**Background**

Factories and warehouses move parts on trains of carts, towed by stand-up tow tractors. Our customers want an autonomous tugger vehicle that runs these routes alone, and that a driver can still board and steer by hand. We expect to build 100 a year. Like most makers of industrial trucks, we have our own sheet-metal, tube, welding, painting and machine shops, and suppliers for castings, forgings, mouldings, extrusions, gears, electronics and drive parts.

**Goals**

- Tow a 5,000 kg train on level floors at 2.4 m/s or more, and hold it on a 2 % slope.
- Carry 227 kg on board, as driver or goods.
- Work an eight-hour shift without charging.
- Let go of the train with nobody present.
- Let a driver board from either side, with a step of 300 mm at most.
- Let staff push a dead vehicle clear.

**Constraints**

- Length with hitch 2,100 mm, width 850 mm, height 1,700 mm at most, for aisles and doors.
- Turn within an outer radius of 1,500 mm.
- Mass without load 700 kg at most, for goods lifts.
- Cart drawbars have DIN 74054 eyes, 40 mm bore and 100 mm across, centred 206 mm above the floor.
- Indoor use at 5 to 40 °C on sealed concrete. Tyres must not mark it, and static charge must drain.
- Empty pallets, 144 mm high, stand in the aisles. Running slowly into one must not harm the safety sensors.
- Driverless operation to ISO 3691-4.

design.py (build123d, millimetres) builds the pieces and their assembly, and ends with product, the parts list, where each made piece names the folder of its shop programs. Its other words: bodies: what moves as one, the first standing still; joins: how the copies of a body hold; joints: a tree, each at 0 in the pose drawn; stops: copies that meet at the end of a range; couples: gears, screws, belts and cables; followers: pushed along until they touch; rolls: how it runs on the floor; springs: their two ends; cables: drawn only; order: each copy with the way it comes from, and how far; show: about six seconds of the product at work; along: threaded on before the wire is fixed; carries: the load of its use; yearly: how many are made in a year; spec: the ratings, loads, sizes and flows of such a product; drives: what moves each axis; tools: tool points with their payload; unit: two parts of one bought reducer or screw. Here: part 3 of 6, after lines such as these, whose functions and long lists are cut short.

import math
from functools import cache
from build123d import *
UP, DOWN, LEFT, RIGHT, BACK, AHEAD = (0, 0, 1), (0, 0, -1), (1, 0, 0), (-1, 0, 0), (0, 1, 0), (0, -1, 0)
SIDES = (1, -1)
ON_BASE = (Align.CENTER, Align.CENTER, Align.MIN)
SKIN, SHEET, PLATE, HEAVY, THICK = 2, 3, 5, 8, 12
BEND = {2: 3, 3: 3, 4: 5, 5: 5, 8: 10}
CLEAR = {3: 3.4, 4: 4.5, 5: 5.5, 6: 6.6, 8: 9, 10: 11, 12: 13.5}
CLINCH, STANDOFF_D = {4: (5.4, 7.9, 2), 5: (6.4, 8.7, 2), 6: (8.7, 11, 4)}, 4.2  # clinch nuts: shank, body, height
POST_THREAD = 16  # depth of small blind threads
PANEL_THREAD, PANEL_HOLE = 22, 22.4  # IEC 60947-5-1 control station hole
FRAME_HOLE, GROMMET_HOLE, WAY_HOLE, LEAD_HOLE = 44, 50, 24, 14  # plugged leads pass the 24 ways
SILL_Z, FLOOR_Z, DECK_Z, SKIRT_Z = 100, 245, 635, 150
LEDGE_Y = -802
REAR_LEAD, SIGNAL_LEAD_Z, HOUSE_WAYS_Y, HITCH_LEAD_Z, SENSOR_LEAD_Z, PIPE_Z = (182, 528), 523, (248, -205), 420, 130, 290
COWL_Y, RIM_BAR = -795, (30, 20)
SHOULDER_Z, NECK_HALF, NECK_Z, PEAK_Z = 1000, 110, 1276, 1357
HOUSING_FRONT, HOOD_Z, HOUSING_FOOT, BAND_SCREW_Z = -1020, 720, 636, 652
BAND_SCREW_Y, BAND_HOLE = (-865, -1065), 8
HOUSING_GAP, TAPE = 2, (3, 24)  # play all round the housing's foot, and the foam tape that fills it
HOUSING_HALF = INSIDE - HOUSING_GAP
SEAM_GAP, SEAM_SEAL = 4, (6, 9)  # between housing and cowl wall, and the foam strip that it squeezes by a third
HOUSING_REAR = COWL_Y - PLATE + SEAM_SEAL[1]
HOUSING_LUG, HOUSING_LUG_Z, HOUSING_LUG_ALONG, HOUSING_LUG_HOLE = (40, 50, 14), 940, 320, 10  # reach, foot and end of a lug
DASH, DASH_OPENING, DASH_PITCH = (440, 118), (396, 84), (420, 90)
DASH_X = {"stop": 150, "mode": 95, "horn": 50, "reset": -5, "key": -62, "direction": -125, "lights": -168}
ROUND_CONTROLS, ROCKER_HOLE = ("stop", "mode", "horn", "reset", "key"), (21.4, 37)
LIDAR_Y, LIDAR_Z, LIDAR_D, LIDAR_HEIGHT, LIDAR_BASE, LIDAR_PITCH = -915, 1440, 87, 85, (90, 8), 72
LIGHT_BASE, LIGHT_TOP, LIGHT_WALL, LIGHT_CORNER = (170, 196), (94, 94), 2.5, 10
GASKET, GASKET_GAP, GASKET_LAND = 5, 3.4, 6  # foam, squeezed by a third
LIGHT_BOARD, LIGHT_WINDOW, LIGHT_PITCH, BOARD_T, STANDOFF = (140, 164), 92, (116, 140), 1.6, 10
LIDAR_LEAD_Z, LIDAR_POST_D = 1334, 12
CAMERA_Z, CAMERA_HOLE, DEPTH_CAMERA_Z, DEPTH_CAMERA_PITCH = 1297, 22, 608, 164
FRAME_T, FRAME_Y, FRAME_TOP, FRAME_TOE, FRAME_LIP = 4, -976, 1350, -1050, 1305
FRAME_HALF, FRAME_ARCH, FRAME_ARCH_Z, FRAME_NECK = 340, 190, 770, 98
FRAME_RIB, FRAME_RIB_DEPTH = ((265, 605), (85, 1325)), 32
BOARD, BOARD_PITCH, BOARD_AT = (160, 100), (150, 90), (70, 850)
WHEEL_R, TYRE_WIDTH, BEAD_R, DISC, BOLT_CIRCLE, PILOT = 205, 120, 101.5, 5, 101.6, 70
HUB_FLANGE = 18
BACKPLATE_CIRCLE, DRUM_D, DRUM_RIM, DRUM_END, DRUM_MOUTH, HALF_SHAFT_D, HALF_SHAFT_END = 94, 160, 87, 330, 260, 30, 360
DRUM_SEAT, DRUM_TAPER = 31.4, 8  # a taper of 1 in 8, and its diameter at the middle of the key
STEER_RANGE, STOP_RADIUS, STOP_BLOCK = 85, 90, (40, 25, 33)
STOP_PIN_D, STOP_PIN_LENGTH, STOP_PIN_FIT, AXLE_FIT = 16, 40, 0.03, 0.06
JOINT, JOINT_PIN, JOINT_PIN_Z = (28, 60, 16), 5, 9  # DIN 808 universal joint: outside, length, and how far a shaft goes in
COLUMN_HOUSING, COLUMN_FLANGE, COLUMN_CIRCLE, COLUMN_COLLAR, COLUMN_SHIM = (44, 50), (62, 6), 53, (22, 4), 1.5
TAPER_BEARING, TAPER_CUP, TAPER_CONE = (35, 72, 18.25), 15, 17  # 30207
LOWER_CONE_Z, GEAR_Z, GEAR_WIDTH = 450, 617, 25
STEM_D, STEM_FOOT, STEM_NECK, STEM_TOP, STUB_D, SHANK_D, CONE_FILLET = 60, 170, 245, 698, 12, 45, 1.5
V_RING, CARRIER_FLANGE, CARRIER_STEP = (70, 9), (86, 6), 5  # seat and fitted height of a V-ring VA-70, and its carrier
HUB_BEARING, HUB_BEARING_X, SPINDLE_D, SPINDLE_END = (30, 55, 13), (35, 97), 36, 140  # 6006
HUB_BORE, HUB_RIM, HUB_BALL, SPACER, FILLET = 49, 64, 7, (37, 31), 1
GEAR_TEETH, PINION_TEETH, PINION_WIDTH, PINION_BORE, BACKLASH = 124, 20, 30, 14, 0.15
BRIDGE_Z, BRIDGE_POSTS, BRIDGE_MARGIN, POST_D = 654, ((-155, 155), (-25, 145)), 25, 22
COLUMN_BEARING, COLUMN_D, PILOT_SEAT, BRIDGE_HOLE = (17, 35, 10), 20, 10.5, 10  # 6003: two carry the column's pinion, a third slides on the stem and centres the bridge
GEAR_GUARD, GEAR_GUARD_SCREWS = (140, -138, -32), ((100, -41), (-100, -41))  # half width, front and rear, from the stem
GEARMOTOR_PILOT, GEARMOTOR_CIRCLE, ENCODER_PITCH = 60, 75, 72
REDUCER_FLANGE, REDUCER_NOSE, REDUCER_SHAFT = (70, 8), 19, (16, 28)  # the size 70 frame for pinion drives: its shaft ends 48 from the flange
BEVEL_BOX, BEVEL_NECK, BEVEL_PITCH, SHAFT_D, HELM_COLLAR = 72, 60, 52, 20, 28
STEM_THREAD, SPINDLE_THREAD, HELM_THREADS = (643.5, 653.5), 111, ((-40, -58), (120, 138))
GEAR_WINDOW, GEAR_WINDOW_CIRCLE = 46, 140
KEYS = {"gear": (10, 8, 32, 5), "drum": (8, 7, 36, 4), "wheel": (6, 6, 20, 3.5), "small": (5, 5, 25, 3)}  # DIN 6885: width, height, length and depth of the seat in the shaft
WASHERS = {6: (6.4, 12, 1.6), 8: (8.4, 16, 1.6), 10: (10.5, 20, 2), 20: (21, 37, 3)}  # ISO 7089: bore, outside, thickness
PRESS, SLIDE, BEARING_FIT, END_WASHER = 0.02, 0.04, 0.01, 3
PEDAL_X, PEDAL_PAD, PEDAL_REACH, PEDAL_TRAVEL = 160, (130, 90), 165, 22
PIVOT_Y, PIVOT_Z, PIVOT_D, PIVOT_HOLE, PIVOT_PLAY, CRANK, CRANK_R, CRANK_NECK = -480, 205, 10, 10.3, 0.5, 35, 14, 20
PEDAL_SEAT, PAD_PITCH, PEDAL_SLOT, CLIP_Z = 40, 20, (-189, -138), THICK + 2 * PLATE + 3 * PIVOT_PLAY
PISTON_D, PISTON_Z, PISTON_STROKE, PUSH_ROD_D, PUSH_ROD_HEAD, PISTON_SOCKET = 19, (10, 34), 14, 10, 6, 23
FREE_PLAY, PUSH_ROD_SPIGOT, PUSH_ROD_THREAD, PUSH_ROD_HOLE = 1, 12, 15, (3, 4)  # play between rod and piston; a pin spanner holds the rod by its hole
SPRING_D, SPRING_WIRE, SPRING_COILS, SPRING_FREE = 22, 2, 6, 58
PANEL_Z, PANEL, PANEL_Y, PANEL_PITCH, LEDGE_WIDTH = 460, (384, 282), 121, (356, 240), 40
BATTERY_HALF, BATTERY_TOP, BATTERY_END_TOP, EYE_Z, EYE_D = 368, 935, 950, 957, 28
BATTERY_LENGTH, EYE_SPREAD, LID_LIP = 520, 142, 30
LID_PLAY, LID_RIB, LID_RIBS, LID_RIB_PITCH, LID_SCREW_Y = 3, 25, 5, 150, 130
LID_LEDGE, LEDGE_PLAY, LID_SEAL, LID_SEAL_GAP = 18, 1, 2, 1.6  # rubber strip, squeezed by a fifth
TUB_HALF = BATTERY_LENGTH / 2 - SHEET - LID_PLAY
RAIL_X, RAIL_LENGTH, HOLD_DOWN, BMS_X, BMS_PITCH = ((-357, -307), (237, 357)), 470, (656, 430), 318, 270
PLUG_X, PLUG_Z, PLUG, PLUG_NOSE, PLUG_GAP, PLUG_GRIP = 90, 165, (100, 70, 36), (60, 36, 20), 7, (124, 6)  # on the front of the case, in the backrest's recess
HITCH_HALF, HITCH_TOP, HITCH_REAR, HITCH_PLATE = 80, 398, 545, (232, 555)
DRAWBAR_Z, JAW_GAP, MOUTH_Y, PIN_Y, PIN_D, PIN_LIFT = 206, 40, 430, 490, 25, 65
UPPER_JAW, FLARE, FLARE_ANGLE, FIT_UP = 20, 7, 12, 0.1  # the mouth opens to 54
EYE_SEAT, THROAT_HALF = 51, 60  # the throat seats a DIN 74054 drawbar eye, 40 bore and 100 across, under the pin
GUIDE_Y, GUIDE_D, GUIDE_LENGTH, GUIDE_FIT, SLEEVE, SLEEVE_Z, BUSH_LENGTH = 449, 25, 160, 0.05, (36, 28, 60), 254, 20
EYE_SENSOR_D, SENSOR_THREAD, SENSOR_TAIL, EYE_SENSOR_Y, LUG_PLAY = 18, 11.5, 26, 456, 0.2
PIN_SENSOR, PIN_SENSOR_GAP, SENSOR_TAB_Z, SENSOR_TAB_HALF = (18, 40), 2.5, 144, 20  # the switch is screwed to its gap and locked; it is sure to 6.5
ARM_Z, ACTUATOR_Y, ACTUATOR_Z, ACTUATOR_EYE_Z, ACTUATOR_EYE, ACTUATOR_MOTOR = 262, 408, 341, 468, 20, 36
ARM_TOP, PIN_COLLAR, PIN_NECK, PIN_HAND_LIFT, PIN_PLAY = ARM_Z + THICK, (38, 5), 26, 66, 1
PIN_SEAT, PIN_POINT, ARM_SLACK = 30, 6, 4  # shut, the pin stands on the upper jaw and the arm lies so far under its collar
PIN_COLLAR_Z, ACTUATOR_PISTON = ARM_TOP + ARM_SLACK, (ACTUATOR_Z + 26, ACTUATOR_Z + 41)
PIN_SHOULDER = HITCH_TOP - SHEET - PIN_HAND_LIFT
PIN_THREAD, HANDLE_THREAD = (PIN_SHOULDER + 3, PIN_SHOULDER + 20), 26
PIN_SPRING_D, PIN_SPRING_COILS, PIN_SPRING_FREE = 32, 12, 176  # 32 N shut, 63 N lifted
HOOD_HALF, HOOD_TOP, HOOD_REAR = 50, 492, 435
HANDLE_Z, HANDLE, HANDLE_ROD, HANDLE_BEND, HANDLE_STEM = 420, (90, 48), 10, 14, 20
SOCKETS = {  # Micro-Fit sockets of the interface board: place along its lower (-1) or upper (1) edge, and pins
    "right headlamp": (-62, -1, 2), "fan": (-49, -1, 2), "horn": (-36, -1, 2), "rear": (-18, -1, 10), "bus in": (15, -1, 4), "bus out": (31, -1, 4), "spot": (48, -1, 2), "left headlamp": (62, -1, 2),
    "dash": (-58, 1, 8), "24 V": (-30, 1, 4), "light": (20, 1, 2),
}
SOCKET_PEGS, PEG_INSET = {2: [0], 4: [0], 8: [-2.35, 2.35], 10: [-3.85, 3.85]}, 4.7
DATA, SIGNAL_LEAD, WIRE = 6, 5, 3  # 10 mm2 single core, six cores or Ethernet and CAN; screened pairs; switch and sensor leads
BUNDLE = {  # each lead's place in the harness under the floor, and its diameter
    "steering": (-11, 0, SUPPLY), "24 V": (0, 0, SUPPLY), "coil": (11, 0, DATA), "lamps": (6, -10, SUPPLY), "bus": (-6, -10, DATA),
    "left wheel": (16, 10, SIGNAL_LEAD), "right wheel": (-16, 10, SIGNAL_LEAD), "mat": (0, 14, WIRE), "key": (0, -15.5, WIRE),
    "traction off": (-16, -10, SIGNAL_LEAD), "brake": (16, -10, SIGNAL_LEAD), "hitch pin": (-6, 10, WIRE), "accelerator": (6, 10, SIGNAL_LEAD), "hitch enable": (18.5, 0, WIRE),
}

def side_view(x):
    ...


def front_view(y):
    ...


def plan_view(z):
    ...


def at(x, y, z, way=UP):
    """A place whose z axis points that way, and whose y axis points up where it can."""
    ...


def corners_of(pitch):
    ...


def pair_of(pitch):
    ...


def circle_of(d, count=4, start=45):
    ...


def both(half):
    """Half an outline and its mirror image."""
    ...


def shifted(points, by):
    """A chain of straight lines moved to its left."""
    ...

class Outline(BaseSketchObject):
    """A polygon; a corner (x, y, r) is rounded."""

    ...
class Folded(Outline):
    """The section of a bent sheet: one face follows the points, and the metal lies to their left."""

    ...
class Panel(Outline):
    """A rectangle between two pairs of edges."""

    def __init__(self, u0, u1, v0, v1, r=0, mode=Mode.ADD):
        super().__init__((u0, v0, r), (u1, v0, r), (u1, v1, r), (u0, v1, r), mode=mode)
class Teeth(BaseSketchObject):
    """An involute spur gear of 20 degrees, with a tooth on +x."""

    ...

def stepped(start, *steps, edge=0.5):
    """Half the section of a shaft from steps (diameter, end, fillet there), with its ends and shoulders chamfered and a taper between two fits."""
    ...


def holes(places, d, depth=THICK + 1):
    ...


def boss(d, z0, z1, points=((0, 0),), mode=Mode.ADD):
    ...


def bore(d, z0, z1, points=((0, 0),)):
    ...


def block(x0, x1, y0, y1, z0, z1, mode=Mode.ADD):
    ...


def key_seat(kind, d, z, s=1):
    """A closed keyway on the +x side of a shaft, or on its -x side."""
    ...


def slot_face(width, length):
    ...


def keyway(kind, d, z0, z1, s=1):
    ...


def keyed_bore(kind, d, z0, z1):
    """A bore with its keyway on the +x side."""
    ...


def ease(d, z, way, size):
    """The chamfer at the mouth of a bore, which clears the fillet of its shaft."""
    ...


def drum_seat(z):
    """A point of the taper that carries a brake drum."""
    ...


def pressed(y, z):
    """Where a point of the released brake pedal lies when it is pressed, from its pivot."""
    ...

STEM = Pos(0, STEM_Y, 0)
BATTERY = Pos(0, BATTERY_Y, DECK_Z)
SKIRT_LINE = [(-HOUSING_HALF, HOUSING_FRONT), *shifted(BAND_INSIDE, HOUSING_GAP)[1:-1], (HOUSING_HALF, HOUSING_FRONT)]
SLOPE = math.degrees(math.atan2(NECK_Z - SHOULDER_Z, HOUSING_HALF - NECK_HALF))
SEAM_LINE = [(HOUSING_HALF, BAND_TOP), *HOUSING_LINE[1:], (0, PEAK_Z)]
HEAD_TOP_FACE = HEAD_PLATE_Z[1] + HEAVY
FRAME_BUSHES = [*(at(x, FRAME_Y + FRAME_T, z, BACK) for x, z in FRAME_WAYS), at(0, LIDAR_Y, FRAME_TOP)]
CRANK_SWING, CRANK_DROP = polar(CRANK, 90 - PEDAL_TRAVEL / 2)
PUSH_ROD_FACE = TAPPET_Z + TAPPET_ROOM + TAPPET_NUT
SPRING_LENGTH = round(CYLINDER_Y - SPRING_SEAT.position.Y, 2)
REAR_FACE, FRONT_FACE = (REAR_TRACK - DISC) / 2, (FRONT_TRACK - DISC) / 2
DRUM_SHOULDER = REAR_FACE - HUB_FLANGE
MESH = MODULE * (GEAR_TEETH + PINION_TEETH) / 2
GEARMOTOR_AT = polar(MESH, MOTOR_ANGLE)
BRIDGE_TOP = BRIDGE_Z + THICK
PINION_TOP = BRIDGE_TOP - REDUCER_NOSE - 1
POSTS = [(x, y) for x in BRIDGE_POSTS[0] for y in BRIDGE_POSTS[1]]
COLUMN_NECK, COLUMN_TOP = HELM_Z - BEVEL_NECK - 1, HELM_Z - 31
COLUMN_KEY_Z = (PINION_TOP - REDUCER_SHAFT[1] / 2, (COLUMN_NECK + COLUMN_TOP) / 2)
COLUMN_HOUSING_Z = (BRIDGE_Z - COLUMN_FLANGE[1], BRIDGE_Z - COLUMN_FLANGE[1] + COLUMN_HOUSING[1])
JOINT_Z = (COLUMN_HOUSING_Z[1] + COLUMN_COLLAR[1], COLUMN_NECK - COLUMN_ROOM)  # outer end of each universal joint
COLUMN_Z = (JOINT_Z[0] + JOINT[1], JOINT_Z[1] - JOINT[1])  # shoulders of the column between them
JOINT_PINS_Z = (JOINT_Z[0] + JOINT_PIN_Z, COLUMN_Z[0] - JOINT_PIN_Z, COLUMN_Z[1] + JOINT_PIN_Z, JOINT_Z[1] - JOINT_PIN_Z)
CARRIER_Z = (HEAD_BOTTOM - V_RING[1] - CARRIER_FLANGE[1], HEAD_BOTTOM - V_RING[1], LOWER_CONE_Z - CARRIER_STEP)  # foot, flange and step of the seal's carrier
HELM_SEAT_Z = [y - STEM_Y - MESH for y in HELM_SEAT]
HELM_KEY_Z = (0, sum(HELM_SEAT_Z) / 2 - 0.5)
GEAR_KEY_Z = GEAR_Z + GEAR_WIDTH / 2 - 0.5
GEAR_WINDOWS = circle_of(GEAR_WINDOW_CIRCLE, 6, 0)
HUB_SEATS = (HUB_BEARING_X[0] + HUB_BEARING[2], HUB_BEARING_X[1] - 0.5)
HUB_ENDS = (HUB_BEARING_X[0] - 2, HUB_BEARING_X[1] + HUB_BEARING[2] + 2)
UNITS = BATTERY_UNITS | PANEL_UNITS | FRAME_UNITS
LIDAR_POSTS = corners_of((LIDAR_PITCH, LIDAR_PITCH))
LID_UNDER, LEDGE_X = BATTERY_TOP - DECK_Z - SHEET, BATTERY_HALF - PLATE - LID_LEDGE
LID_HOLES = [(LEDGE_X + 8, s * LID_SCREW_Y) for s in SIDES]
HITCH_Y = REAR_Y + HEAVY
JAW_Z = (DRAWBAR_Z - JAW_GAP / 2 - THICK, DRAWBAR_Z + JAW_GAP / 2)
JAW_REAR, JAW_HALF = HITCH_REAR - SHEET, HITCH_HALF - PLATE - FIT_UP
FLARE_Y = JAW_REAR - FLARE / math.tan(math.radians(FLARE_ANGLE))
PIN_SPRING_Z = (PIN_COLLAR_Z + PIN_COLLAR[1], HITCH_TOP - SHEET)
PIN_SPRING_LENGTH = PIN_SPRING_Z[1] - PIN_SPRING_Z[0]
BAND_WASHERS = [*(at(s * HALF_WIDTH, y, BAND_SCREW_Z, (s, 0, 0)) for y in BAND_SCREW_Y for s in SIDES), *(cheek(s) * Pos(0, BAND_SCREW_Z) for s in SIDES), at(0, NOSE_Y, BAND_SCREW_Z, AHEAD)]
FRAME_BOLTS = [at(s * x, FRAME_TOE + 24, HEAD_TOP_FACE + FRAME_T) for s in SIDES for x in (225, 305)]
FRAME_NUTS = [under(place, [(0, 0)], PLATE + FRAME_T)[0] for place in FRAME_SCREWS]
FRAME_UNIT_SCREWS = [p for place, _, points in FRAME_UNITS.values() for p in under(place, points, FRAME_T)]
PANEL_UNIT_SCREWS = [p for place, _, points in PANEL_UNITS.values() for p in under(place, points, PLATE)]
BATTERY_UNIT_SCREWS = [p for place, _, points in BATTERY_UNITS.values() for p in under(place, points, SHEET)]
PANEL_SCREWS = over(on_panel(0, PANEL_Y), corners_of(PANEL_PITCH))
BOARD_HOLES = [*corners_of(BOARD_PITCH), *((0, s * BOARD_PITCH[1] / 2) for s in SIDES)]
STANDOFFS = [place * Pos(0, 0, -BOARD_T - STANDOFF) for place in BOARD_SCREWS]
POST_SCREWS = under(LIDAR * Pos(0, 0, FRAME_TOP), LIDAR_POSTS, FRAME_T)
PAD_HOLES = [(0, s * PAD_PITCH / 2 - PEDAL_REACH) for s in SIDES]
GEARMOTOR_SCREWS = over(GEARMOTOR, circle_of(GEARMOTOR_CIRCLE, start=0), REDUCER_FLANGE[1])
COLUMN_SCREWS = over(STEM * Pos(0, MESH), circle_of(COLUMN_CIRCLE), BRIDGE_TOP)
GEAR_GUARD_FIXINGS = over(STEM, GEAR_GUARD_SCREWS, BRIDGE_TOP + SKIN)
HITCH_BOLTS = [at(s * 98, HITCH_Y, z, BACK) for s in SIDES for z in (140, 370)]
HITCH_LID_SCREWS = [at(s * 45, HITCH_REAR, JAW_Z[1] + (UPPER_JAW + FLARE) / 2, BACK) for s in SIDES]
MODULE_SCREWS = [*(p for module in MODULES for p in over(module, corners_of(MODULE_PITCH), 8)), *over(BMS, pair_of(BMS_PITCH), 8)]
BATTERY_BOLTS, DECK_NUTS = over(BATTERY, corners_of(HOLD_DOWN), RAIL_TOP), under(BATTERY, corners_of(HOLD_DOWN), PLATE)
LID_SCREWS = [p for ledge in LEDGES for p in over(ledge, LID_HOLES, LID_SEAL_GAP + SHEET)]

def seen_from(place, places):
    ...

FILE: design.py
def make_housing_tape():
    line = [(HOUSING_HALF, LEDGE_Y - 3), *reversed(SKIRT_LINE[1:-1]), (-HOUSING_HALF, LEDGE_Y - 3)]
    with BuildPart() as tape:
        with BuildSketch(plan_view(BAND_SCREW_Z - TAPE[1] / 2)):
            inner, outer = BEND[SKIN] + SKIN, BEND[SKIN] + SKIN + TAPE[0]
            Outline(*((*p, inner * (0 < k < 5)) for k, p in enumerate(line)), *reversed([(*p, outer * (0 < k < 5)) for k, p in enumerate(shifted(line, TAPE[0]))]))
        extrude(amount=TAPE[1])
        holes(BAND_WASHERS, BAND_HOLE)
    return tape.part


def make_seam_seal():
    thick, width = SEAM_SEAL
    outer, inner = (shifted(SEAM_LINE, by)[:-1] for by in (SKIN, SKIN + thick))
    with BuildPart() as seal:
        with BuildSketch(front_view(HOUSING_REAR)):
            Outline(*both([(*p, r) for p, r in zip(outer, (0, BEND[SKIN], BEND[SKIN] + SKIN, 0))]), *reversed(both([(*p, r) for p, r in zip(inner, (0, 0, BEND[SKIN] + SKIN + thick, 0))])))
        extrude(amount=width)
    return seal.part


def make_housing_lug():
    reach, foot, end = HOUSING_LUG
    with BuildPart() as lug:
        with BuildSketch():
            Outline((reach, -foot / 2), (reach, foot / 2), (-end, end, 10), (-end, -end, 10))
            Circle(CLINCH[6][0] / 2, mode=Mode.SUBTRACT)
        extrude(amount=FRAME_T)
    return lug.part


def light_section(length, width, inset):
    """A rectangle with cut corners, drawn in from its edge."""
    x, y, cut = length / 2 - inset, width / 2 - inset, LIGHT_CORNER - 0.6 * inset
    return both([(x - cut, -y), (x, cut - y), (x, y - cut), (x - cut, y)])


def make_light_diffuser():
    height = LIDAR_Z - PEAK_Z - 2 * GASKET_GAP
    with BuildPart() as diffuser:
        for wall, mode in ((0, Mode.ADD), (LIGHT_WALL, Mode.SUBTRACT)):
            for z in (wall, height - wall):
                with BuildSketch(plan_view(z)):
                    Outline(*light_section(*(base + (crown - base) * z / height for base, crown in zip(LIGHT_BASE, LIGHT_TOP)), 1.2 * wall))
            loft(ruled=True, mode=mode)
        with BuildSketch():
            Outline(*light_section(*LIGHT_BASE, GASKET_LAND))
        extrude(amount=LIGHT_WALL, mode=Mode.SUBTRACT)
        bore(12.6, height - LIGHT_WALL, height, LIDAR_POSTS)
    return diffuser.part


def make_light_gasket():
    with BuildPart() as gasket:
        with BuildSketch():
            RectangleRounded(LIDAR_BASE[0], LIDAR_BASE[0], 9)
            Circle(35, mode=Mode.SUBTRACT)
        extrude(amount=GASKET)
        bore(12, 0, GASKET, LIDAR_POSTS)
    return gasket.part


def make_diffuser_gasket():
    with BuildPart() as gasket:
        with BuildSketch():
            Outline(*light_section(*LIGHT_BASE, 0))
            Outline(*light_section(*LIGHT_BASE, GASKET_LAND), mode=Mode.SUBTRACT)
        extrude(amount=GASKET)
    return gasket.part


def make_lidar_post():
    length = LIDAR_Z - FRAME_TOP
    with BuildPart() as post:
        with BuildSketch(Plane.XZ):
            Outline(*stepped(0, (LIDAR_POST_D, length)))
        revolve(axis=Axis.Z)
        bore(5, 0, POST_THREAD)
        bore(5, length - POST_THREAD, length)
    return post.part


def make_sensor_frame():
    back, low, high, lip = FRAME_Y + FRAME_T, HEAD_TOP_FACE + 20, FRAME_TOP - 20, COWL_Y - PLATE
    knee = SHOULDER_Z - 25
    with BuildPart() as frame:
        with BuildSketch(front_view(back)):
            Outline(*both([(FRAME_ARCH, FRAME_ARCH_Z, 30), (FRAME_ARCH, low), (FRAME_HALF, low), (FRAME_HALF, knee, 10), (FRAME_NECK, knee + (FRAME_HALF - FRAME_NECK) * math.tan(math.radians(SLOPE)), 10), (FRAME_NECK, high)]))
        extrude(amount=FRAME_T)
        for x in (FRAME_ARCH, -FRAME_HALF):
            with BuildSketch(side_view(x)):
                Folded([(FRAME_TOE, HEAD_TOP_FACE), (back, HEAD_TOP_FACE), (back, low)], FRAME_T)
            extrude(amount=FRAME_HALF - FRAME_ARCH)
        with BuildSketch(side_view(0)):
            Folded([(lip, FRAME_LIP), (lip, FRAME_TOP), (FRAME_Y, FRAME_TOP), (FRAME_Y, high)], FRAME_T)
        extrude(amount=FRAME_NECK, both=True)
        block(-BEVEL_BOX / 2 - 4, BEVEL_BOX / 2 + 4, lip - 20, lip, FRAME_LIP, FRAME_TOP, Mode.SUBTRACT)
        holes(FRAME_BUSHES, FRAME_HOLE)
        holes(FRAME_BOLTS, CLEAR[8])
        holes(FRAME_NUTS, CLINCH[6][0])
        holes([*FRAME_UNIT_SCREWS, *POST_SCREWS], CLEAR[5])
        holes(STANDOFFS[4:], STANDOFF_D)
    return frame.part


def make_frame_rib():
    with BuildPart() as rib:
        with BuildSketch(Plane.XZ):
            length = math.dist(*FRAME_RIB)
            Outline((0, 0), (length, 0), (length, FRAME_RIB_DEPTH / 4), (length - 2 * FRAME_RIB_DEPTH, FRAME_RIB_DEPTH), (2 * FRAME_RIB_DEPTH, FRAME_RIB_DEPTH), (0, FRAME_RIB_DEPTH / 4))
        extrude(amount=FRAME_T / 2, both=True)
    return rib.part


def make_dash_plate():
    with BuildPart() as dash:
        with BuildSketch():
            RectangleRounded(*DASH, 5)
            with Locations(*((DASH_X[n], 0) for n in ("direction", "lights"))):
                Rectangle(*ROCKER_HOLE, mode=Mode.SUBTRACT)
        extrude(amount=SHEET)
        bore(PANEL_HOLE, 0, SHEET, [(DASH_X[n], 0) for n in ROUND_CONTROLS])
        bore(CLEAR[5], 0, SHEET, corners_of(DASH_PITCH))
    return dash.part


def make_interface_board():
    with BuildPart() as board:
        with BuildSketch():
            Rectangle(*BOARD)
        extrude(amount=BOARD_T)
        bore(3.2, 0, BOARD_T, BOARD_HOLES)
        bore(3, 0, BOARD_T, [(x + peg, edge * (BOARD[1] / 2 - PEG_INSET)) for x, edge, pins in SOCKETS.values() for peg in SOCKET_PEGS[pins]])
    return board.part


def make_light_board():
    with BuildPart() as board:
        with BuildSketch():
            Rectangle(*LIGHT_BOARD)
            RectangleRounded(LIGHT_WINDOW, LIGHT_WINDOW, 8, mode=Mode.SUBTRACT)
        extrude(amount=BOARD_T)
        bore(3.2, 0, BOARD_T, corners_of(LIGHT_PITCH))
    return board.part


def make_power_panel():
    with BuildPart() as panel:
        with BuildSketch(plan_view(PANEL_Z)):
            with Locations((0, PANEL_Y)):
                RectangleRounded(*PANEL, 8)
        extrude(amount=PLATE)
        holes(PANEL_SCREWS, CLEAR[6])
        holes(PANEL_UNIT_SCREWS, CLEAR[5])
    return panel.part


# ---------------------------------------------------------------- fork, hubs and steering
def make_stem():
    gear_top = GEAR_Z + GEAR_WIDTH
    with BuildPart() as stem:
        with BuildSketch(Plane.XZ):
            Outline(*stepped(STEM_FOOT, (STEM_D, STEM_NECK, 6), (SHANK_D, CARRIER_Z[2], CONE_FILLET), (TAPER_BEARING[0] + PRESS, LOWER_CONE_Z + 20), (TAPER_BEARING[0] - SLIDE, gear_top - 1),
                             (27.6, STEM_THREAD[0]), (30, STEM_THREAD[1]), (COLUMN_BEARING[0] - PRESS, BRIDGE_TOP - 0.5), (STUB_D - PRESS, STEM_TOP), edge=1))
        revolve(axis=Axis.Z)
        for s in SIDES:
            key_seat("gear", TAPER_BEARING[0], GEAR_KEY_Z, s)
        holes([at(0, 0, WHEEL_R, LEFT)], SPINDLE_D, STEM_D)
        bore(10, STEM_FOOT, WHEEL_R)
    return stem.part


def make_seal_carrier():  # it stands on the stem's shoulder under the lower cone, and backs the V-ring
    (foot, flange, step), top = CARRIER_Z, LOWER_CONE_Z
    fit, room, seat, rim = TAPER_BEARING[0] / 2, SHANK_D / 2 + 0.5, V_RING[0] / 2, CARRIER_FLANGE[0] / 2
    with BuildPart() as carrier:
        with BuildSketch(Plane.XZ):
            Outline((room + 0.5, foot), (rim - 0.5, foot), (rim, foot + 0.5), (rim, flange - 0.5), (rim - 0.5, flange), (seat, flange), (seat, top - 2), (seat - 1, top),
                    (fit, top), (fit, step + CONE_FILLET), (fit + CONE_FILLET, step), (room, step), (room, foot + 0.5))
        revolve(axis=Axis.Z)
    return carrier.part


def make_front_axle():
    seat, end = HUB_BEARING[0] - PRESS, SPINDLE_THREAD - 2.5
    with BuildPart() as axle:
        with BuildSketch(Plane.XZ):
            Outline(*stepped(-SPINDLE_END, (20, -SPINDLE_THREAD), (17.8, -end), (seat, -HUB_BEARING_X[0], FILLET), (SPINDLE_D + AXLE_FIT, HUB_BEARING_X[0], FILLET),
                             (seat, end), (17.8, SPINDLE_THREAD), (20, SPINDLE_END), edge=0.6))
        revolve(axis=Axis.Z)
    return axle.part


def make_front_hub():
    seat, barrel, flange = (HUB_BEARING[1] - PRESS) / 2, (PILOT - 0.2) / 2, HUB_RIM
    (inner, outer), (start, end) = HUB_SEATS, HUB_ENDS
    with BuildPart() as hub:
        with BuildSketch(Plane.XZ):
            Outline((seat + 1, start), (barrel - 1, start), (barrel, start + 1), (barrel, FRONT_FACE - HUB_FLANGE, 3), (flange - 1, FRONT_FACE - HUB_FLANGE), (flange, FRONT_FACE - HUB_FLANGE + 1),
                    (flange, FRONT_FACE - 1), (flange - 1, FRONT_FACE), (barrel, FRONT_FACE), (barrel, end - 1), (barrel - 1, end), (seat + 1, end),
                    (seat, end - 1), (seat, outer), (HUB_BORE / 2, outer), (HUB_BORE / 2, inner), (seat, inner), (seat, start + 1))
        revolve(axis=Axis.Z)
        bore(12, FRONT_FACE - HUB_FLANGE, FRONT_FACE, circle_of(BOLT_CIRCLE))
    return hub.part


def make_hub_spacer():
    with BuildPart() as spacer:
        boss(SPACER[0], HUB_SEATS[0], HUB_BEARING_X[1])
        bore(SPACER[1], 0, HUB_BEARING_X[1])
    return spacer.part


def make_brake_drum():  # the nut draws it on to the taper, which carries the torque
    rim, barrel = DRUM_RIM, (PILOT - 0.2) / 2
    with BuildPart() as drum:
        with BuildSketch(Plane.XZ):
            Outline((drum_seat(DRUM_SHOULDER)[0] + 0.5, DRUM_SHOULDER), (DRUM_D / 2, DRUM_SHOULDER, 1.5), (DRUM_D / 2, DRUM_MOUTH + 1), (DRUM_D / 2 + 1, DRUM_MOUTH), (rim, DRUM_MOUTH), (rim, REAR_FACE - 2),
                    (rim - 2, REAR_FACE), (barrel, REAR_FACE), (barrel, DRUM_END - 1), (barrel - 1, DRUM_END), drum_seat(DRUM_END), drum_seat(DRUM_SHOULDER + 0.5))
        revolve(axis=Axis.Z)
        keyway("drum", DRUM_SEAT, DRUM_SHOULDER, DRUM_END)
        bore(12, DRUM_SHOULDER, REAR_FACE, circle_of(BOLT_CIRCLE))
    return drum.part


def make_steering_gear():
    with BuildPart() as gear:
        with BuildSketch():
            Teeth(GEAR_TEETH)
        extrude(amount=GEAR_WIDTH)
        keyed_bore("gear", TAPER_BEARING[0], 0, GEAR_WIDTH)
        keyway("gear", TAPER_BEARING[0], 0, GEAR_WIDTH, -1)
        bore(GEAR_WINDOW, 0, GEAR_WIDTH, GEAR_WINDOWS)
        bore(STOP_PIN_D - STOP_PIN_FIT, 0, GEAR_WIDTH, [(0, -STOP_RADIUS)])
    return gear.part


def pinion(d):
    with BuildPart() as wheel:
        with BuildSketch():
            Teeth(PINION_TEETH)
        extrude(amount=PINION_WIDTH)
        keyed_bore("small", d, 0, PINION_WIDTH)
    return wheel.part


def make_pinion():
    return pinion(PINION_BORE)


def make_motor_pinion():
    return pinion(REDUCER_SHAFT[0])


def pin_holes(*levels):
    holes([at(0, 0, z, LEFT) for z in levels], JOINT_PIN, JOINT[0])


def make_pinion_shaft():  # the upper bearing is pressed on, the lower one slides
    foot, top, journal = PINION_TOP - REDUCER_SHAFT[1], COLUMN_HOUSING_Z[1], COLUMN_BEARING[0]
    with BuildPart() as shaft:
        with BuildSketch(Plane.XZ):
            Outline(*stepped(foot, (PINION_BORE - PRESS, PINION_TOP + COLUMN_SHIM), (journal - PRESS, top - COLUMN_BEARING[2] - 4), (journal + BEARING_FIT, top),
                             (COLUMN_COLLAR[0], JOINT_Z[0]), (PINION_BORE - PRESS, JOINT_Z[0] + JOINT[2])))
        revolve(axis=Axis.Z)
        key_seat("small", PINION_BORE, COLUMN_KEY_Z[0])
        bore(5, foot, foot + POST_THREAD)
        pin_holes(JOINT_PINS_Z[0])
    return shaft.part


def make_column_housing():
    (foot, top), seat, waist = COLUMN_HOUSING_Z, (COLUMN_BEARING[1] - PRESS) / 2, 15
    barrel, flange, width = (COLUMN_HOUSING[0] - SLIDE) / 2, COLUMN_FLANGE[0] / 2, COLUMN_BEARING[2]
    with BuildPart() as housing:
        with BuildSketch(Plane.XZ):
            Outline((seat + 0.5, foot), (flange - 0.5, foot), (flange, foot + 0.5), (flange, BRIDGE_Z - 0.5), (flange - 0.5, BRIDGE_Z), (barrel, BRIDGE_Z), (barrel, top - 1), (barrel - 1, top),
                    (seat + 0.5, top), (seat, top - 0.5), (seat, top - width), (waist, top - width), (waist, foot + width), (seat, foot + width), (seat, foot + 0.5))
        revolve(axis=Axis.Z)
        bore(4, foot, BRIDGE_Z, circle_of(COLUMN_CIRCLE))
    return housing.part


def make_steering_column():  # it hangs between two universal joints, which take up what the welded body is out of line
    low, high = COLUMN_Z
    with BuildPart() as column:
        with BuildSketch(Plane.XZ):
            Outline(*stepped(low - JOINT[2], (PINION_BORE - PRESS, low), (COLUMN_D, high), (PINION_BORE - PRESS, high + JOINT[2])))
        revolve(axis=Axis.Z)
        pin_holes(*JOINT_PINS_Z[1:3])
    return column.part


def make_column_stub():
    with BuildPart() as stub:
        with BuildSketch(Plane.XZ):
            Outline(*stepped(JOINT_Z[1] - JOINT[2], (PINION_BORE - PRESS, COLUMN_TOP)))
        revolve(axis=Axis.Z)
        key_seat("small", PINION_BORE, COLUMN_KEY_Z[1])
        pin_holes(JOINT_PINS_Z[3])
    return stub.part

def make_wheel_shaft():
    front, back = HELM_THREADS
    with BuildPart() as shaft:
        with BuildSketch(Plane.XZ):
            Outline(*stepped(front[1], (12, front[0]), (9.5, front[0] + 3), (SHAFT_D - PRESS, BEVEL_BOX / 2 - 0.5, FILLET), (HELM_COLLAR, HELM_SEAT_Z[0], FILLET),
                             (SHAFT_D - PRESS, back[0] - 3), (9.5, back[0]), (12, back[1]), edge=0.8))
        revolve(axis=Axis.Z)
        for z in HELM_KEY_Z:
            key_seat("wheel", SHAFT_D, z)
    return shaft.part


def make_gear_bridge():
    (x0, x1), (y0, y1), place = *BRIDGE_POSTS, STEM * Pos(0, 0, BRIDGE_Z)
    with BuildPart() as bridge:
        with BuildSketch():
            Panel(x0 - BRIDGE_MARGIN, x1 + BRIDGE_MARGIN, y0 - BRIDGE_MARGIN, y1 + BRIDGE_MARGIN, 15)
            with Locations((0, MESH)):
                Circle(COLUMN_FLANGE[0] / 2)
        extrude(amount=THICK)
        bore(30, 0, THICK)
        bore(COLUMN_BEARING[1] - PRESS, THICK - PILOT_SEAT, THICK)
        bore(COLUMN_HOUSING[0], 0, THICK, [(0, MESH)])
        bore(GEARMOTOR_PILOT, 0, THICK, [GEARMOTOR_AT])
        holes(seen_from(place, [*GEARMOTOR_SCREWS, *GEAR_GUARD_FIXINGS]), 5, 2 * THICK)
        holes(seen_from(place, COLUMN_SCREWS), CLEAR[4])
        bore(BRIDGE_HOLE, 0, THICK, POSTS)
        bore(4, 0, THICK, pair_of(ENCODER_PITCH))
    return bridge.part


def make_gear_guard():  # it shuts in the part of the gear that stands out ahead of the bridge
    (half, front, rear), corner = GEAR_GUARD, BEND[SKIN] + SKIN
    low, top, edge = HEAD_TOP_FACE + 3, BRIDGE_TOP + SKIN, BRIDGE_POSTS[1][0] - BRIDGE_MARGIN - 2
    with BuildPart() as guard:
        with BuildSketch(front_view(edge)):
            Folded(both([(half, low), (half, top)]), SKIN)
        extrude(amount=edge - front - corner - 1)
        with BuildSketch(side_view(0)):
            Folded([(rear, top), (front, top), (front, low)], SKIN)
        extrude(amount=half - corner - 2, both=True)
        bore(CLEAR[5], BRIDGE_TOP, top, GEAR_GUARD_SCREWS)
    return guard.part


def make_bridge_post():
    with BuildPart() as post:
        with BuildSketch(Plane.XZ):
            Outline(*stepped(0, (POST_D, BRIDGE_Z - HEAD_TOP_FACE)))
        revolve(axis=Axis.Z)
        bore(CLEAR[8], 0, BRIDGE_Z)
    return post.part


# ---------------------------------------------------------------- brake pedal
def make_brake_pedal():  # drawn pressed; released, its back meets the underside of the floor
    top, toe, heel = FLOOR_Z - PIVOT_Z, -PEDAL_REACH - PEDAL_SEAT / 2, -PEDAL_REACH + PEDAL_SEAT / 2
    with BuildPart() as pedal:
        with BuildSketch(side_view(0)):
            Outline((toe, top), (toe + 5, -52, 20), (0, -CRANK_R - 4), (0, CRANK_R), pressed(heel + 35, top - PLATE), (*pressed(heel - 1, top - PLATE), 4), (heel, top))
            with Locations((CRANK_SWING / 2, -CRANK_DROP / 2)):
                Rectangle(CRANK, CRANK_NECK, rotation=90 + PEDAL_TRAVEL / 2)
            with Locations((0, 0), (CRANK_SWING, -CRANK_DROP)):
                Circle(CRANK_R)
            Circle(PIVOT_HOLE / 2, mode=Mode.SUBTRACT)
        extrude(amount=THICK / 2, both=True)
        bore(6, top - POST_THREAD, top, PAD_HOLES)
    return pedal.part


def make_pedal_pad():
    with BuildPart() as pad:
        with BuildSketch(plan_view(FLOOR_Z - PIVOT_Z)):
            with Locations((0, -PEDAL_REACH)):
                RectangleRounded(*PEDAL_PAD, 10)
            with Locations(*PAD_HOLES):
                Circle(CLEAR[6] / 2, mode=Mode.SUBTRACT)
        extrude(amount=PLATE)
    return pad.part


def make_push_rod():  # the spring holds it and the pedal back, so that its tip stands clear of the piston
    collar = PUSH_ROD_FACE + PUSH_ROD_HEAD
    with BuildPart() as rod:
        with BuildSketch(Plane.XZ):
            Outline(*stepped(PUSH_ROD_FACE, (SPRING_D, collar), (SPRING_D - 2 * SPRING_WIRE - 1, collar + PUSH_ROD_SPIGOT, FILLET), (PUSH_ROD_D, PISTON_SOCKET - FREE_PLAY), edge=0.4))
        revolve(axis=Axis.Z)
        bore(8, PUSH_ROD_FACE, PUSH_ROD_FACE + PUSH_ROD_THREAD)
        holes([at(SPRING_D / 2, 0, collar - PUSH_ROD_HEAD / 2, LEFT)], *PUSH_ROD_HOLE)
    return rod.part


def coil(d, length):
    with BuildPart() as spring:
        boss(d, 0, length)
        bore(d - 2 * SPRING_WIRE, 0, length)
    return spring.part


def make_pedal_spring():
    return coil(SPRING_D, SPRING_LENGTH)


# ---------------------------------------------------------------- battery case
def make_battery_tub():
    with BuildPart() as tub:
        with BuildSketch(side_view(0)):
            Folded(both([(-TUB_HALF, LID_UNDER), (-TUB_HALF, 0)]), SHEET)
        extrude(amount=BATTERY_HALF - PLATE, both=True)
        with BuildSketch(Plane(BATTERY.inverse() * UNITS["Battery socket"][0])):
            RectangleRounded(PLUG_NOSE[0] + 1, PLUG_NOSE[1] + 1, 6.5)
        extrude(amount=-SHEET, mode=Mode.SUBTRACT)
        bore(CLEAR[10], 0, SHEET, corners_of(HOLD_DOWN))
        holes(seen_from(BATTERY, BATTERY_UNIT_SCREWS), CLEAR[5])
    return tub.part


def make_battery_end():
    half, top, eye = BATTERY_LENGTH / 2, BATTERY_END_TOP - DECK_Z, EYE_Z - DECK_Z
    with BuildPart() as end:
        with BuildSketch(side_view(0)):
            Outline(*both([(half, 0, 2), (half, top, 4), (75, top, 20), (35, eye + EYE_D, 30)]))
            with Locations((0, eye)):
                Circle(EYE_D / 2, mode=Mode.SUBTRACT)
            with Locations(*((s * EYE_SPREAD, top - 9) for s in SIDES)):
                Circle(4, mode=Mode.SUBTRACT)
        extrude(amount=PLATE)
    return end.part


def battery_rail(x0, x1):
    mine = lambda places: [p for p in seen_from(BATTERY, places) if x0 < p.position.X < x1]
    with BuildPart() as rail:
        with BuildSketch(plan_view(SHEET)):
            Panel(x0, x1, -RAIL_LENGTH / 2, RAIL_LENGTH / 2, 5)
        extrude(amount=THICK)
        holes(mine(BATTERY_BOLTS), CLEAR[10], 2 * THICK)
        holes(mine(MODULE_SCREWS), 8, 2 * THICK)
    return rail.part


def make_narrow_battery_rail():
    return battery_rail(*RAIL_X[0])


def make_wide_battery_rail():
    return battery_rail(*RAIL_X[1])


def make_battery_lid():
    top = BATTERY_TOP - DECK_Z
    with BuildPart() as lid:
        with BuildSketch(side_view(0)):
            Folded(both([(BATTERY_LENGTH / 2, top - LID_LIP), (BATTERY_LENGTH / 2, top)]), SHEET)
        extrude(amount=BATTERY_HALF - PLATE - 1, both=True)
        holes(seen_from(BATTERY, LID_SCREWS), CLEAR[6])
    return lid.part


def make_lid_rib():
    half = TUB_HALF - SHEET - 2 * LID_PLAY
    with BuildPart() as rib:
        with BuildSketch(side_view(0)):
            Outline(*both([(half, 0), (half, -LID_RIB / 2), (half - LID_RIB, -LID_RIB)]))
        extrude(amount=THICK / 2, both=True)  # one rib alone can carry the whole load
    return rib.part


def ledge_strip(z0, z1, hole):
    half = TUB_HALF - SHEET - LEDGE_PLAY
    with BuildPart() as strip:
        block(LEDGE_X, LEDGE_X + LID_LEDGE, -half, half, z0, z1)
        bore(hole, z0, z1, LID_HOLES)
    return strip.part


def make_lid_ledge():
    return ledge_strip(-HEAVY, 0, 6)


def make_lid_seal():
    return ledge_strip(0, LID_SEAL, CLEAR[6])


# ---------------------------------------------------------------- hitch
def make_hitch_plate():
    with BuildPart() as plate:
        with BuildSketch(front_view(HITCH_Y)):
            Panel(-HITCH_PLATE[0] / 2, HITCH_PLATE[0] / 2, SILL_Z, HITCH_PLATE[1], 8)
            with Locations((0, HITCH_LEAD_Z), (0, SENSOR_LEAD_Z)):
                Circle(LEAD_HOLE / 2, mode=Mode.SUBTRACT)
        extrude(amount=HEAVY)
        holes(HITCH_BOLTS, CLEAR[12])
    return plate.part


def make_hitch_cheek():
    rear, top, low, high = JAW_REAR, HITCH_TOP - SHEET, JAW_Z[0] + THICK, JAW_Z[1]
    with BuildPart() as plate:
        with BuildSketch(side_view(0)):
            Outline((HITCH_Y, SILL_Z), (rear, SILL_Z, 4), (rear, low - FLARE), (FLARE_Y, low), (MOUTH_Y, low, 10),
                    (MOUTH_Y, high, 10), (FLARE_Y, high), (rear, high + FLARE), (rear, top, 4), (HITCH_Y, top))
        extrude(amount=PLATE)
    return plate.part


def jaw_blank(thickness):
    with BuildPart() as blank:
        with BuildSketch():
            Panel(-JAW_HALF, JAW_HALF, HITCH_Y, JAW_REAR)
        extrude(amount=thickness)
        bore(PIN_D + PIN_PLAY, 0, thickness, [(0, PIN_Y)])
    return blank.part


def flare(face, s):
    with BuildSketch(side_view(0), mode=Mode.PRIVATE) as wedge:
        Outline((FLARE_Y, face), (JAW_REAR, face), (JAW_REAR, face + s * FLARE))
    extrude(wedge.sketch, HITCH_HALF, both=True, mode=Mode.SUBTRACT)


def make_lower_jaw():
    with BuildPart() as jaw:
        add(jaw_blank(THICK))
        flare(THICK, -1)
        bore(EYE_SENSOR_D, 0, THICK, [(0, EYE_SENSOR_Y)])
    return jaw.part


def make_upper_jaw():
    with BuildPart() as jaw:
        add(jaw_blank(UPPER_JAW))
        flare(0, 1)
        bore(GUIDE_D - GUIDE_FIT, 0, UPPER_JAW, [(0, GUIDE_Y)])
        holes(seen_from(Pos(0, 0, JAW_Z[1]), HITCH_LID_SCREWS), 5, SHEET + POST_THREAD)
    return jaw.part


def make_hitch_throat():
    flat = EYE_SEAT * math.tan(math.radians(22.5))
    with BuildPart() as throat:
        with BuildSketch():
            Folded(both([(THROAT_HALF, THROAT_HALF - flat - EYE_SEAT), (flat, -EYE_SEAT)]), PLATE)
        extrude(amount=JAW_GAP / 2, both=True)
    return throat.part


def make_sensor_tab():
    with BuildPart() as tab:
        with BuildSketch():
            Outline(*both([(SENSOR_TAB_HALF, JAW_REAR - PLATE - PIN_Y), (SENSOR_TAB_HALF, -SENSOR_TAB_HALF, 10)]))
        extrude(amount=HEAVY)
        bore(PIN_SENSOR[0], 0, HEAVY)
    return tab.part


def make_hitch_apron():
    with BuildPart() as apron:
        with BuildSketch(front_view(JAW_REAR)):
            Panel(PLATE - HITCH_HALF, HITCH_HALF - PLATE, SILL_Z, JAW_Z[0])
        extrude(amount=PLATE)
    return apron.part


def make_actuator_lug():
    with BuildPart() as lug:
        with BuildSketch(side_view(0)):
            Outline((HITCH_Y - ACTUATOR_Y, -14), (14, -14, 10), (14, 14, 10), (HITCH_Y - ACTUATOR_Y, 14))
            Circle(CLEAR[8] / 2, mode=Mode.SUBTRACT)
        extrude(amount=HEAVY)
    return lug.part


def make_hitch_lid():
    with BuildPart() as lid:
        with BuildSketch(side_view(0)):
            Folded([(HITCH_REAR, JAW_Z[1] + FLARE + 0.5), (HITCH_REAR, HITCH_TOP), (HITCH_Y, HITCH_TOP)], SHEET)
        extrude(amount=HITCH_HALF, both=True)
        block(SHEET - HOOD_HALF, HOOD_HALF - SHEET, HITCH_Y, HOOD_REAR - SHEET, HITCH_TOP - SHEET, HITCH_TOP, Mode.SUBTRACT)
        holes([at(0, PIN_Y, HITCH_TOP)], HANDLE_STEM + 2 * PIN_PLAY)
        holes(HITCH_LID_SCREWS, CLEAR[5])
    return lid.part


def make_actuator_hood():
    corner = BEND[SHEET] + SHEET
    with BuildPart() as hood:
        with BuildSketch(front_view(HOOD_REAR - corner)):
            Folded(both([(HOOD_HALF, HITCH_TOP), (HOOD_HALF, HOOD_TOP)]), SHEET)
        extrude(amount=HOOD_REAR - corner - HITCH_Y)
        with BuildSketch(side_view(0)):
            Folded([(HOOD_REAR, HITCH_TOP), (HOOD_REAR, HOOD_TOP), (HOOD_REAR - 20, HOOD_TOP)], SHEET)
        extrude(amount=HOOD_HALF - corner - 1, both=True)
    return hood.part


def make_hitch_pin():
    tip, seat, collar, top = JAW_Z[0] - PIN_POINT, JAW_Z[1] + UPPER_JAW, PIN_COLLAR[0] / 2, PIN_SPRING_Z[0]
    with BuildPart() as pin:
        with BuildSketch(Plane.XZ):
            Outline((0, tip), (PIN_D / 2 - 4, tip), (PIN_D / 2, tip + PIN_POINT), (PIN_D / 2, seat, 0.5), (PIN_SEAT / 2 - 0.4, seat), (PIN_SEAT / 2, seat + 0.4),
                    (PIN_SEAT / 2, PIN_COLLAR_Z, 1), (collar - 0.8, PIN_COLLAR_Z), (collar, PIN_COLLAR_Z + 0.8), (collar, top - 0.8), (collar - 0.8, top),
                    (PIN_NECK / 2, top, 0.8), *stepped(top, (PIN_NECK, PIN_SHOULDER), (9.5, PIN_THREAD[0]), (12, PIN_THREAD[1]), edge=0.8)[3:])
        revolve(axis=Axis.Z)
    return pin.part


def make_hitch_spring():
    return coil(PIN_SPRING_D, PIN_SPRING_LENGTH)


def make_lift_arm():
    """It slides on the guide rod and lifts the pin by its collar, so a hand can lift the pin too and only the spring shuts it."""
    with BuildPart() as arm:
        with BuildSketch():
            Panel(-32, 32, ACTUATOR_Y - 20, PIN_Y + 29, 12)
        extrude(amount=THICK)
        bore(CLEAR[10], 0, THICK, [(0, ACTUATOR_Y)])
        bore(SLEEVE[0] + 0.3, 0, THICK, [(0, GUIDE_Y)])
        bore(PIN_SEAT + 3 * PIN_PLAY, 0, THICK, [(0, PIN_Y)])
    return arm.part


def make_guide_sleeve():
    outside, inside, length = SLEEVE[0] / 2, SLEEVE[1] / 2, SLEEVE[2]
    with BuildPart() as sleeve:
        with BuildSketch(Plane.XZ):
            Outline(*((r, length / 2 + z) for z, r in both([(length / 2, outside - 0.5), (length / 2 - 0.5, outside)])),
                    *((r, length / 2 - z) for z, r in both([(length / 2, inside + 0.5), (length / 2 - 0.5, inside)])))
        revolve(axis=Axis.Z)
    return sleeve.part


def make_handle_stem():
    with BuildPart() as stem:
        with BuildSketch(Plane.XZ):
            Outline(*stepped(PIN_SHOULDER, (HANDLE_STEM, HANDLE_Z + HANDLE_ROD)))
        revolve(axis=Axis.Z)
        bore(12, PIN_SHOULDER, PIN_SHOULDER + HANDLE_THREAD)
    return stem.part


def make_handle_loop():
    half, high = HANDLE[0] / 2, HANDLE[1]
    with BuildPart() as loop:
        with BuildLine(Plane.YZ):
            FilletPolyline(*both([(HANDLE_STEM / 2, 0), (half, 0), (half, high)]), radius=HANDLE_BEND)
        with BuildSketch(front_view(HANDLE_STEM / 2)):
            Circle(HANDLE_ROD / 2)
        sweep()
    return loop.part


# ---------------------------------------------------------------- standard parts
CAP_HEAD = {3: 5.5, 4: 7, 5: 8.5, 6: 10, 8: 13, 10: 16, 12: 18}  # ISO 4762
BUTTON_HEAD = {4: 7.6, 5: 9.5, 6: 10.5, 8: 14}  # ISO 7380
HEXAGON = {8: (13, 6.8, 5.3), 10: (16, 8.4, 6.4), 12: (18, 10.8, 7.5), 20: (30, 18, 12.5)}  # across flats, nut height, head height
SOCKET = {3: 2.5, 4: 3, 5: 4, 6: 5, 8: 6, 10: 8, 12: 10}


def hexagon(flats, z0, z1, mode=Mode.ADD):
    with BuildSketch(plan_view(z0), mode=Mode.PRIVATE) as shape:
        RegularPolygon(flats / 2, 6, major_radius=False)
    extrude(shape.sketch, z1 - z0, mode=mode)


def screw(d, length, head, socket=None):
    tip = min(0.6, 0.12 * d)
    with BuildPart() as part:
        with BuildSketch(Plane.XZ):
            Outline((0, -length), (d / 2 - tip, -length), (d / 2, tip - length), (d / 2, 0), *head)
        revolve(axis=Axis.Z)
        if socket:
            hexagon(*socket, Mode.SUBTRACT)
    return part.part


def make_cap_screw(d, length):
    r = CAP_HEAD[d] / 2
    return screw(d, length, [(r, 0), (r, 0.9 * d), (0.9 * r, d), (0, d)], (SOCKET[d], 0.45 * d, d))


def make_button_screw(d, length):
    r, high = BUTTON_HEAD[d] / 2, 0.55 * d
    return screw(d, length, [(r, 0), (r, 0.15 * high), (0.85 * r, 0.55 * high), (0.45 * r, high), (0, high)], (0.6 * d, 0.4 * high, high))


def make_set_screw(d, length):
    return screw(d, length, [(0, 0)], (d / 2, -0.45 * d, 0))


def make_hex_bolt(d, length):
    with BuildPart() as bolt:
        add(screw(d, length, [(0, 0)]))
        hexagon(HEXAGON[d][0], 0, HEXAGON[d][2])
    return bolt.part


def make_nut(d, collar, thin=False):
    flats, high = HEXAGON[d][0], d / 2 if thin else HEXAGON[d][1]
    with BuildPart() as nut:
        with BuildSketch(Plane.XZ):
            Outline((d / 2, 0), (flats / 2, 0), (0.58 * flats, 0.062 * flats), (0.58 * flats, high - 0.062 * flats), (flats / 2, high),
                    *([(0.47 * flats, high), (0.4 * flats, high + collar)] if collar else []), (d / 2, high + collar))
        revolve(axis=Axis.Z)
        hexagon(flats, 0, high + collar, Mode.INTERSECT)
    return nut.part


def make_ring(inside, outside, z0, z1):
    with BuildPart() as ring:
        boss(outside, z0, z1)
        bore(inside, z0, z1)
    return ring.part


def make_clinch_nut(d):
    shank, body, high = CLINCH[d]
    with BuildPart() as nut:
        boss(body, 0, high)
        boss(shank, -0.9, 0)
        bore(d, -0.9, high)
    return nut.part


@cache
def standard(name):
    kind, size = name.split()
    d, length = [*map(float, size.lstrip("M").split("x")), 0][:2]
    screws = {"ISO4762": make_cap_screw, "ISO7380": make_button_screw, "ISO4017": make_hex_bolt, "ISO4026": make_set_screw}
    if kind in screws:
        return screws[kind](d, length)
    if kind == "CLINCH":
        return make_clinch_nut(d)
    if kind == "ISO7089":
        return make_ring(*WASHERS[d][:2], 0, WASHERS[d][2])
    if kind == "STANDOFF":
        return make_ring(d, STANDOFF_D, 0, length)
    return make_nut(d, 0.3 * d if kind == "ISO10511" else 0, kind == "ISO4035")


def make_dowel(d, length):  # ISO 2338
    with BuildPart() as pin:
        with BuildSketch(Plane.XZ):
            Outline(*stepped(0, (d, length), edge=1.6))
        revolve(axis=Axis.Z)
    return pin.part


def make_weld_nut():  # DIN 929 M10
    with BuildPart() as nut:
        hexagon(17, 0, 8)
        bore(10, 0, 8)
    return nut.part


def make_pedal_pin():
    with BuildPart() as pin:
        with BuildSketch(Plane.XZ):
            Outline((0, -3), (7.5, -3), (8, -2.5), (8, 0), (PIVOT_D / 2, 0), (PIVOT_D / 2, CLIP_Z), (4, CLIP_Z), (4, CLIP_Z + 1.05), (PIVOT_D / 2, CLIP_Z + 1.05),
                    (PIVOT_D / 2, CLIP_Z + 3.5), (PIVOT_D / 2 - 0.5, CLIP_Z + 4), (0, CLIP_Z + 4))
        revolve(axis=Axis.Z)
    return pin.part


def make_pedal_clip():  # DIN 6799
    with BuildPart() as clip:
        boss(16, 0, 1)
        bore(8, 0, 1)
        block(0, 8, -3.2, 3.2, 0, 1, Mode.SUBTRACT)
    return clip.part


@cache
def make_key(kind):  # DIN 6885 A
    width, height, length, _ = KEYS[kind]
    with BuildPart() as key:
        extrude(slot_face(width, length), height, dir=UP)
    return key.part


def make_gear_key():  # DIN 6885 B: square ends, so that all its length bears
    width, height, seat, _ = KEYS["gear"]
    with BuildPart() as key:
        Box(width, seat - width, height, align=ON_BASE)
    return key.part


def ball_rings(size, corner=0, ball=0):  # a row of balls is drawn as one with its inner ring
    inside, outside, width = size
    split = inside + 0.32 * (outside - inside)
    with BuildPart() as inner:
        add(make_ring(inside, split, 0, width))
        if corner:
            ease(inside, 0, UP, corner)
        if ball:
            with Locations((0, 0, width / 2)):
                Torus(split / 2, ball / 2)
    with BuildPart() as outer:
        add(make_ring(split + 0.4, outside, 0, width))
        if ball:
            with Locations((0, 0, width / 2)):
                Torus(split / 2, ball / 2 + 0.1, mode=Mode.SUBTRACT)
    return inner.part, outer.part


def make_taper_cone():
    r = TAPER_BEARING[0] / 2
    with BuildPart() as cone:
        with BuildSketch(Plane.XZ):
            Outline((r, CONE_FILLET), (r + CONE_FILLET, 0), (25, 0), (25, 3.5), (32.9, 3.5), (28.9, TAPER_CONE), (r, TAPER_CONE))
        revolve(axis=Axis.Z)
    return cone.part


def make_taper_cup():
    _, outside, width = TAPER_BEARING
    with BuildPart() as cup:
        with BuildSketch(Plane.XZ):
            Outline((33.05, width - TAPER_CUP), (outside / 2, width - TAPER_CUP), (outside / 2, width), (28.6, width))
        revolve(axis=Axis.Z)
    return cup.part


def make_v_ring():  # stretched on from its free bore of 63; its lip runs on the end of the head tube
    r, high = V_RING[0] / 2 - 0.1, V_RING[1]
    with BuildPart() as ring:
        with BuildSketch(Plane.XZ):
            Outline((r, 0), (r + 4, 0), (r + 6, 5), (r + 2.5, 6.5), (r + 7.5, high - 0.4), (r + 7, high + 0.3), (r, 7))
        revolve(axis=Axis.Z)
    return ring.part


def make_universal_joint():  # its forks and cross are drawn as one, in line
    d, length, depth = JOINT
    with BuildPart() as joint:
        boss(d, 0, length)
        block(-d, d, -d / 4, d / 4, depth + 4, length / 2, Mode.SUBTRACT)
        block(-d / 4, d / 4, -d, d, length / 2, length - depth - 4, Mode.SUBTRACT)
        with Locations((0, 0, length / 2)):
            Box(d / 2 + 1, d / 2 + 1, d / 2)
        bore(PINION_BORE, 0, depth + 1)
        bore(PINION_BORE, length - depth - 1, length)
        pin_holes(JOINT_PIN_Z, length - JOINT_PIN_Z)
    return joint.part


def make_stem_nut():  # M30x1.5 bearing nut with a locking ring
    with BuildPart() as nut:
        boss(45, 0, 10)
        bore(30, 0, 10)
        with PolarLocations(22.5, 4):
            Box(4, 5, 20, mode=Mode.SUBTRACT)
    return nut.part


def make_snap_bush(hole, wall):
    r = hole / 2
    with BuildPart() as bush:
        with BuildSketch(Plane.XZ):
            Outline((r - 1.6, 2), (r + 3, 2), (r + 3, 0), (r - 0.1, 0), (r - 0.1, -wall), (r + 0.5, -wall), (r - 0.6, -wall - 4), (r - 1.6, -wall - 4))
        revolve(axis=Axis.Z)
    return bush.part


def make_harness_seal():
    with BuildPart() as seal:
        add(make_snap_bush(GROMMET_HOLE, HEAVY))
        boss(GROMMET_HOLE - 2, -HEAVY, 0)
        for lead, (x, y, d) in BUNDLE.items():
            if lead != "accelerator":
                bore(d, -HEAVY, 0, [(x, y)])
    return seal.part


def make_lidar_seal():
    with BuildPart() as seal:
        add(make_snap_bush(WAY_HOLE, PLATE))
        boss(WAY_HOLE - 2, -PLATE, 0)
        bore(DATA, -PLATE, 0)
    return seal.part


def make_camera_window():
    with BuildPart() as window:
        boss(CAMERA_HOLE + 10, 0, 2)
    return window.part
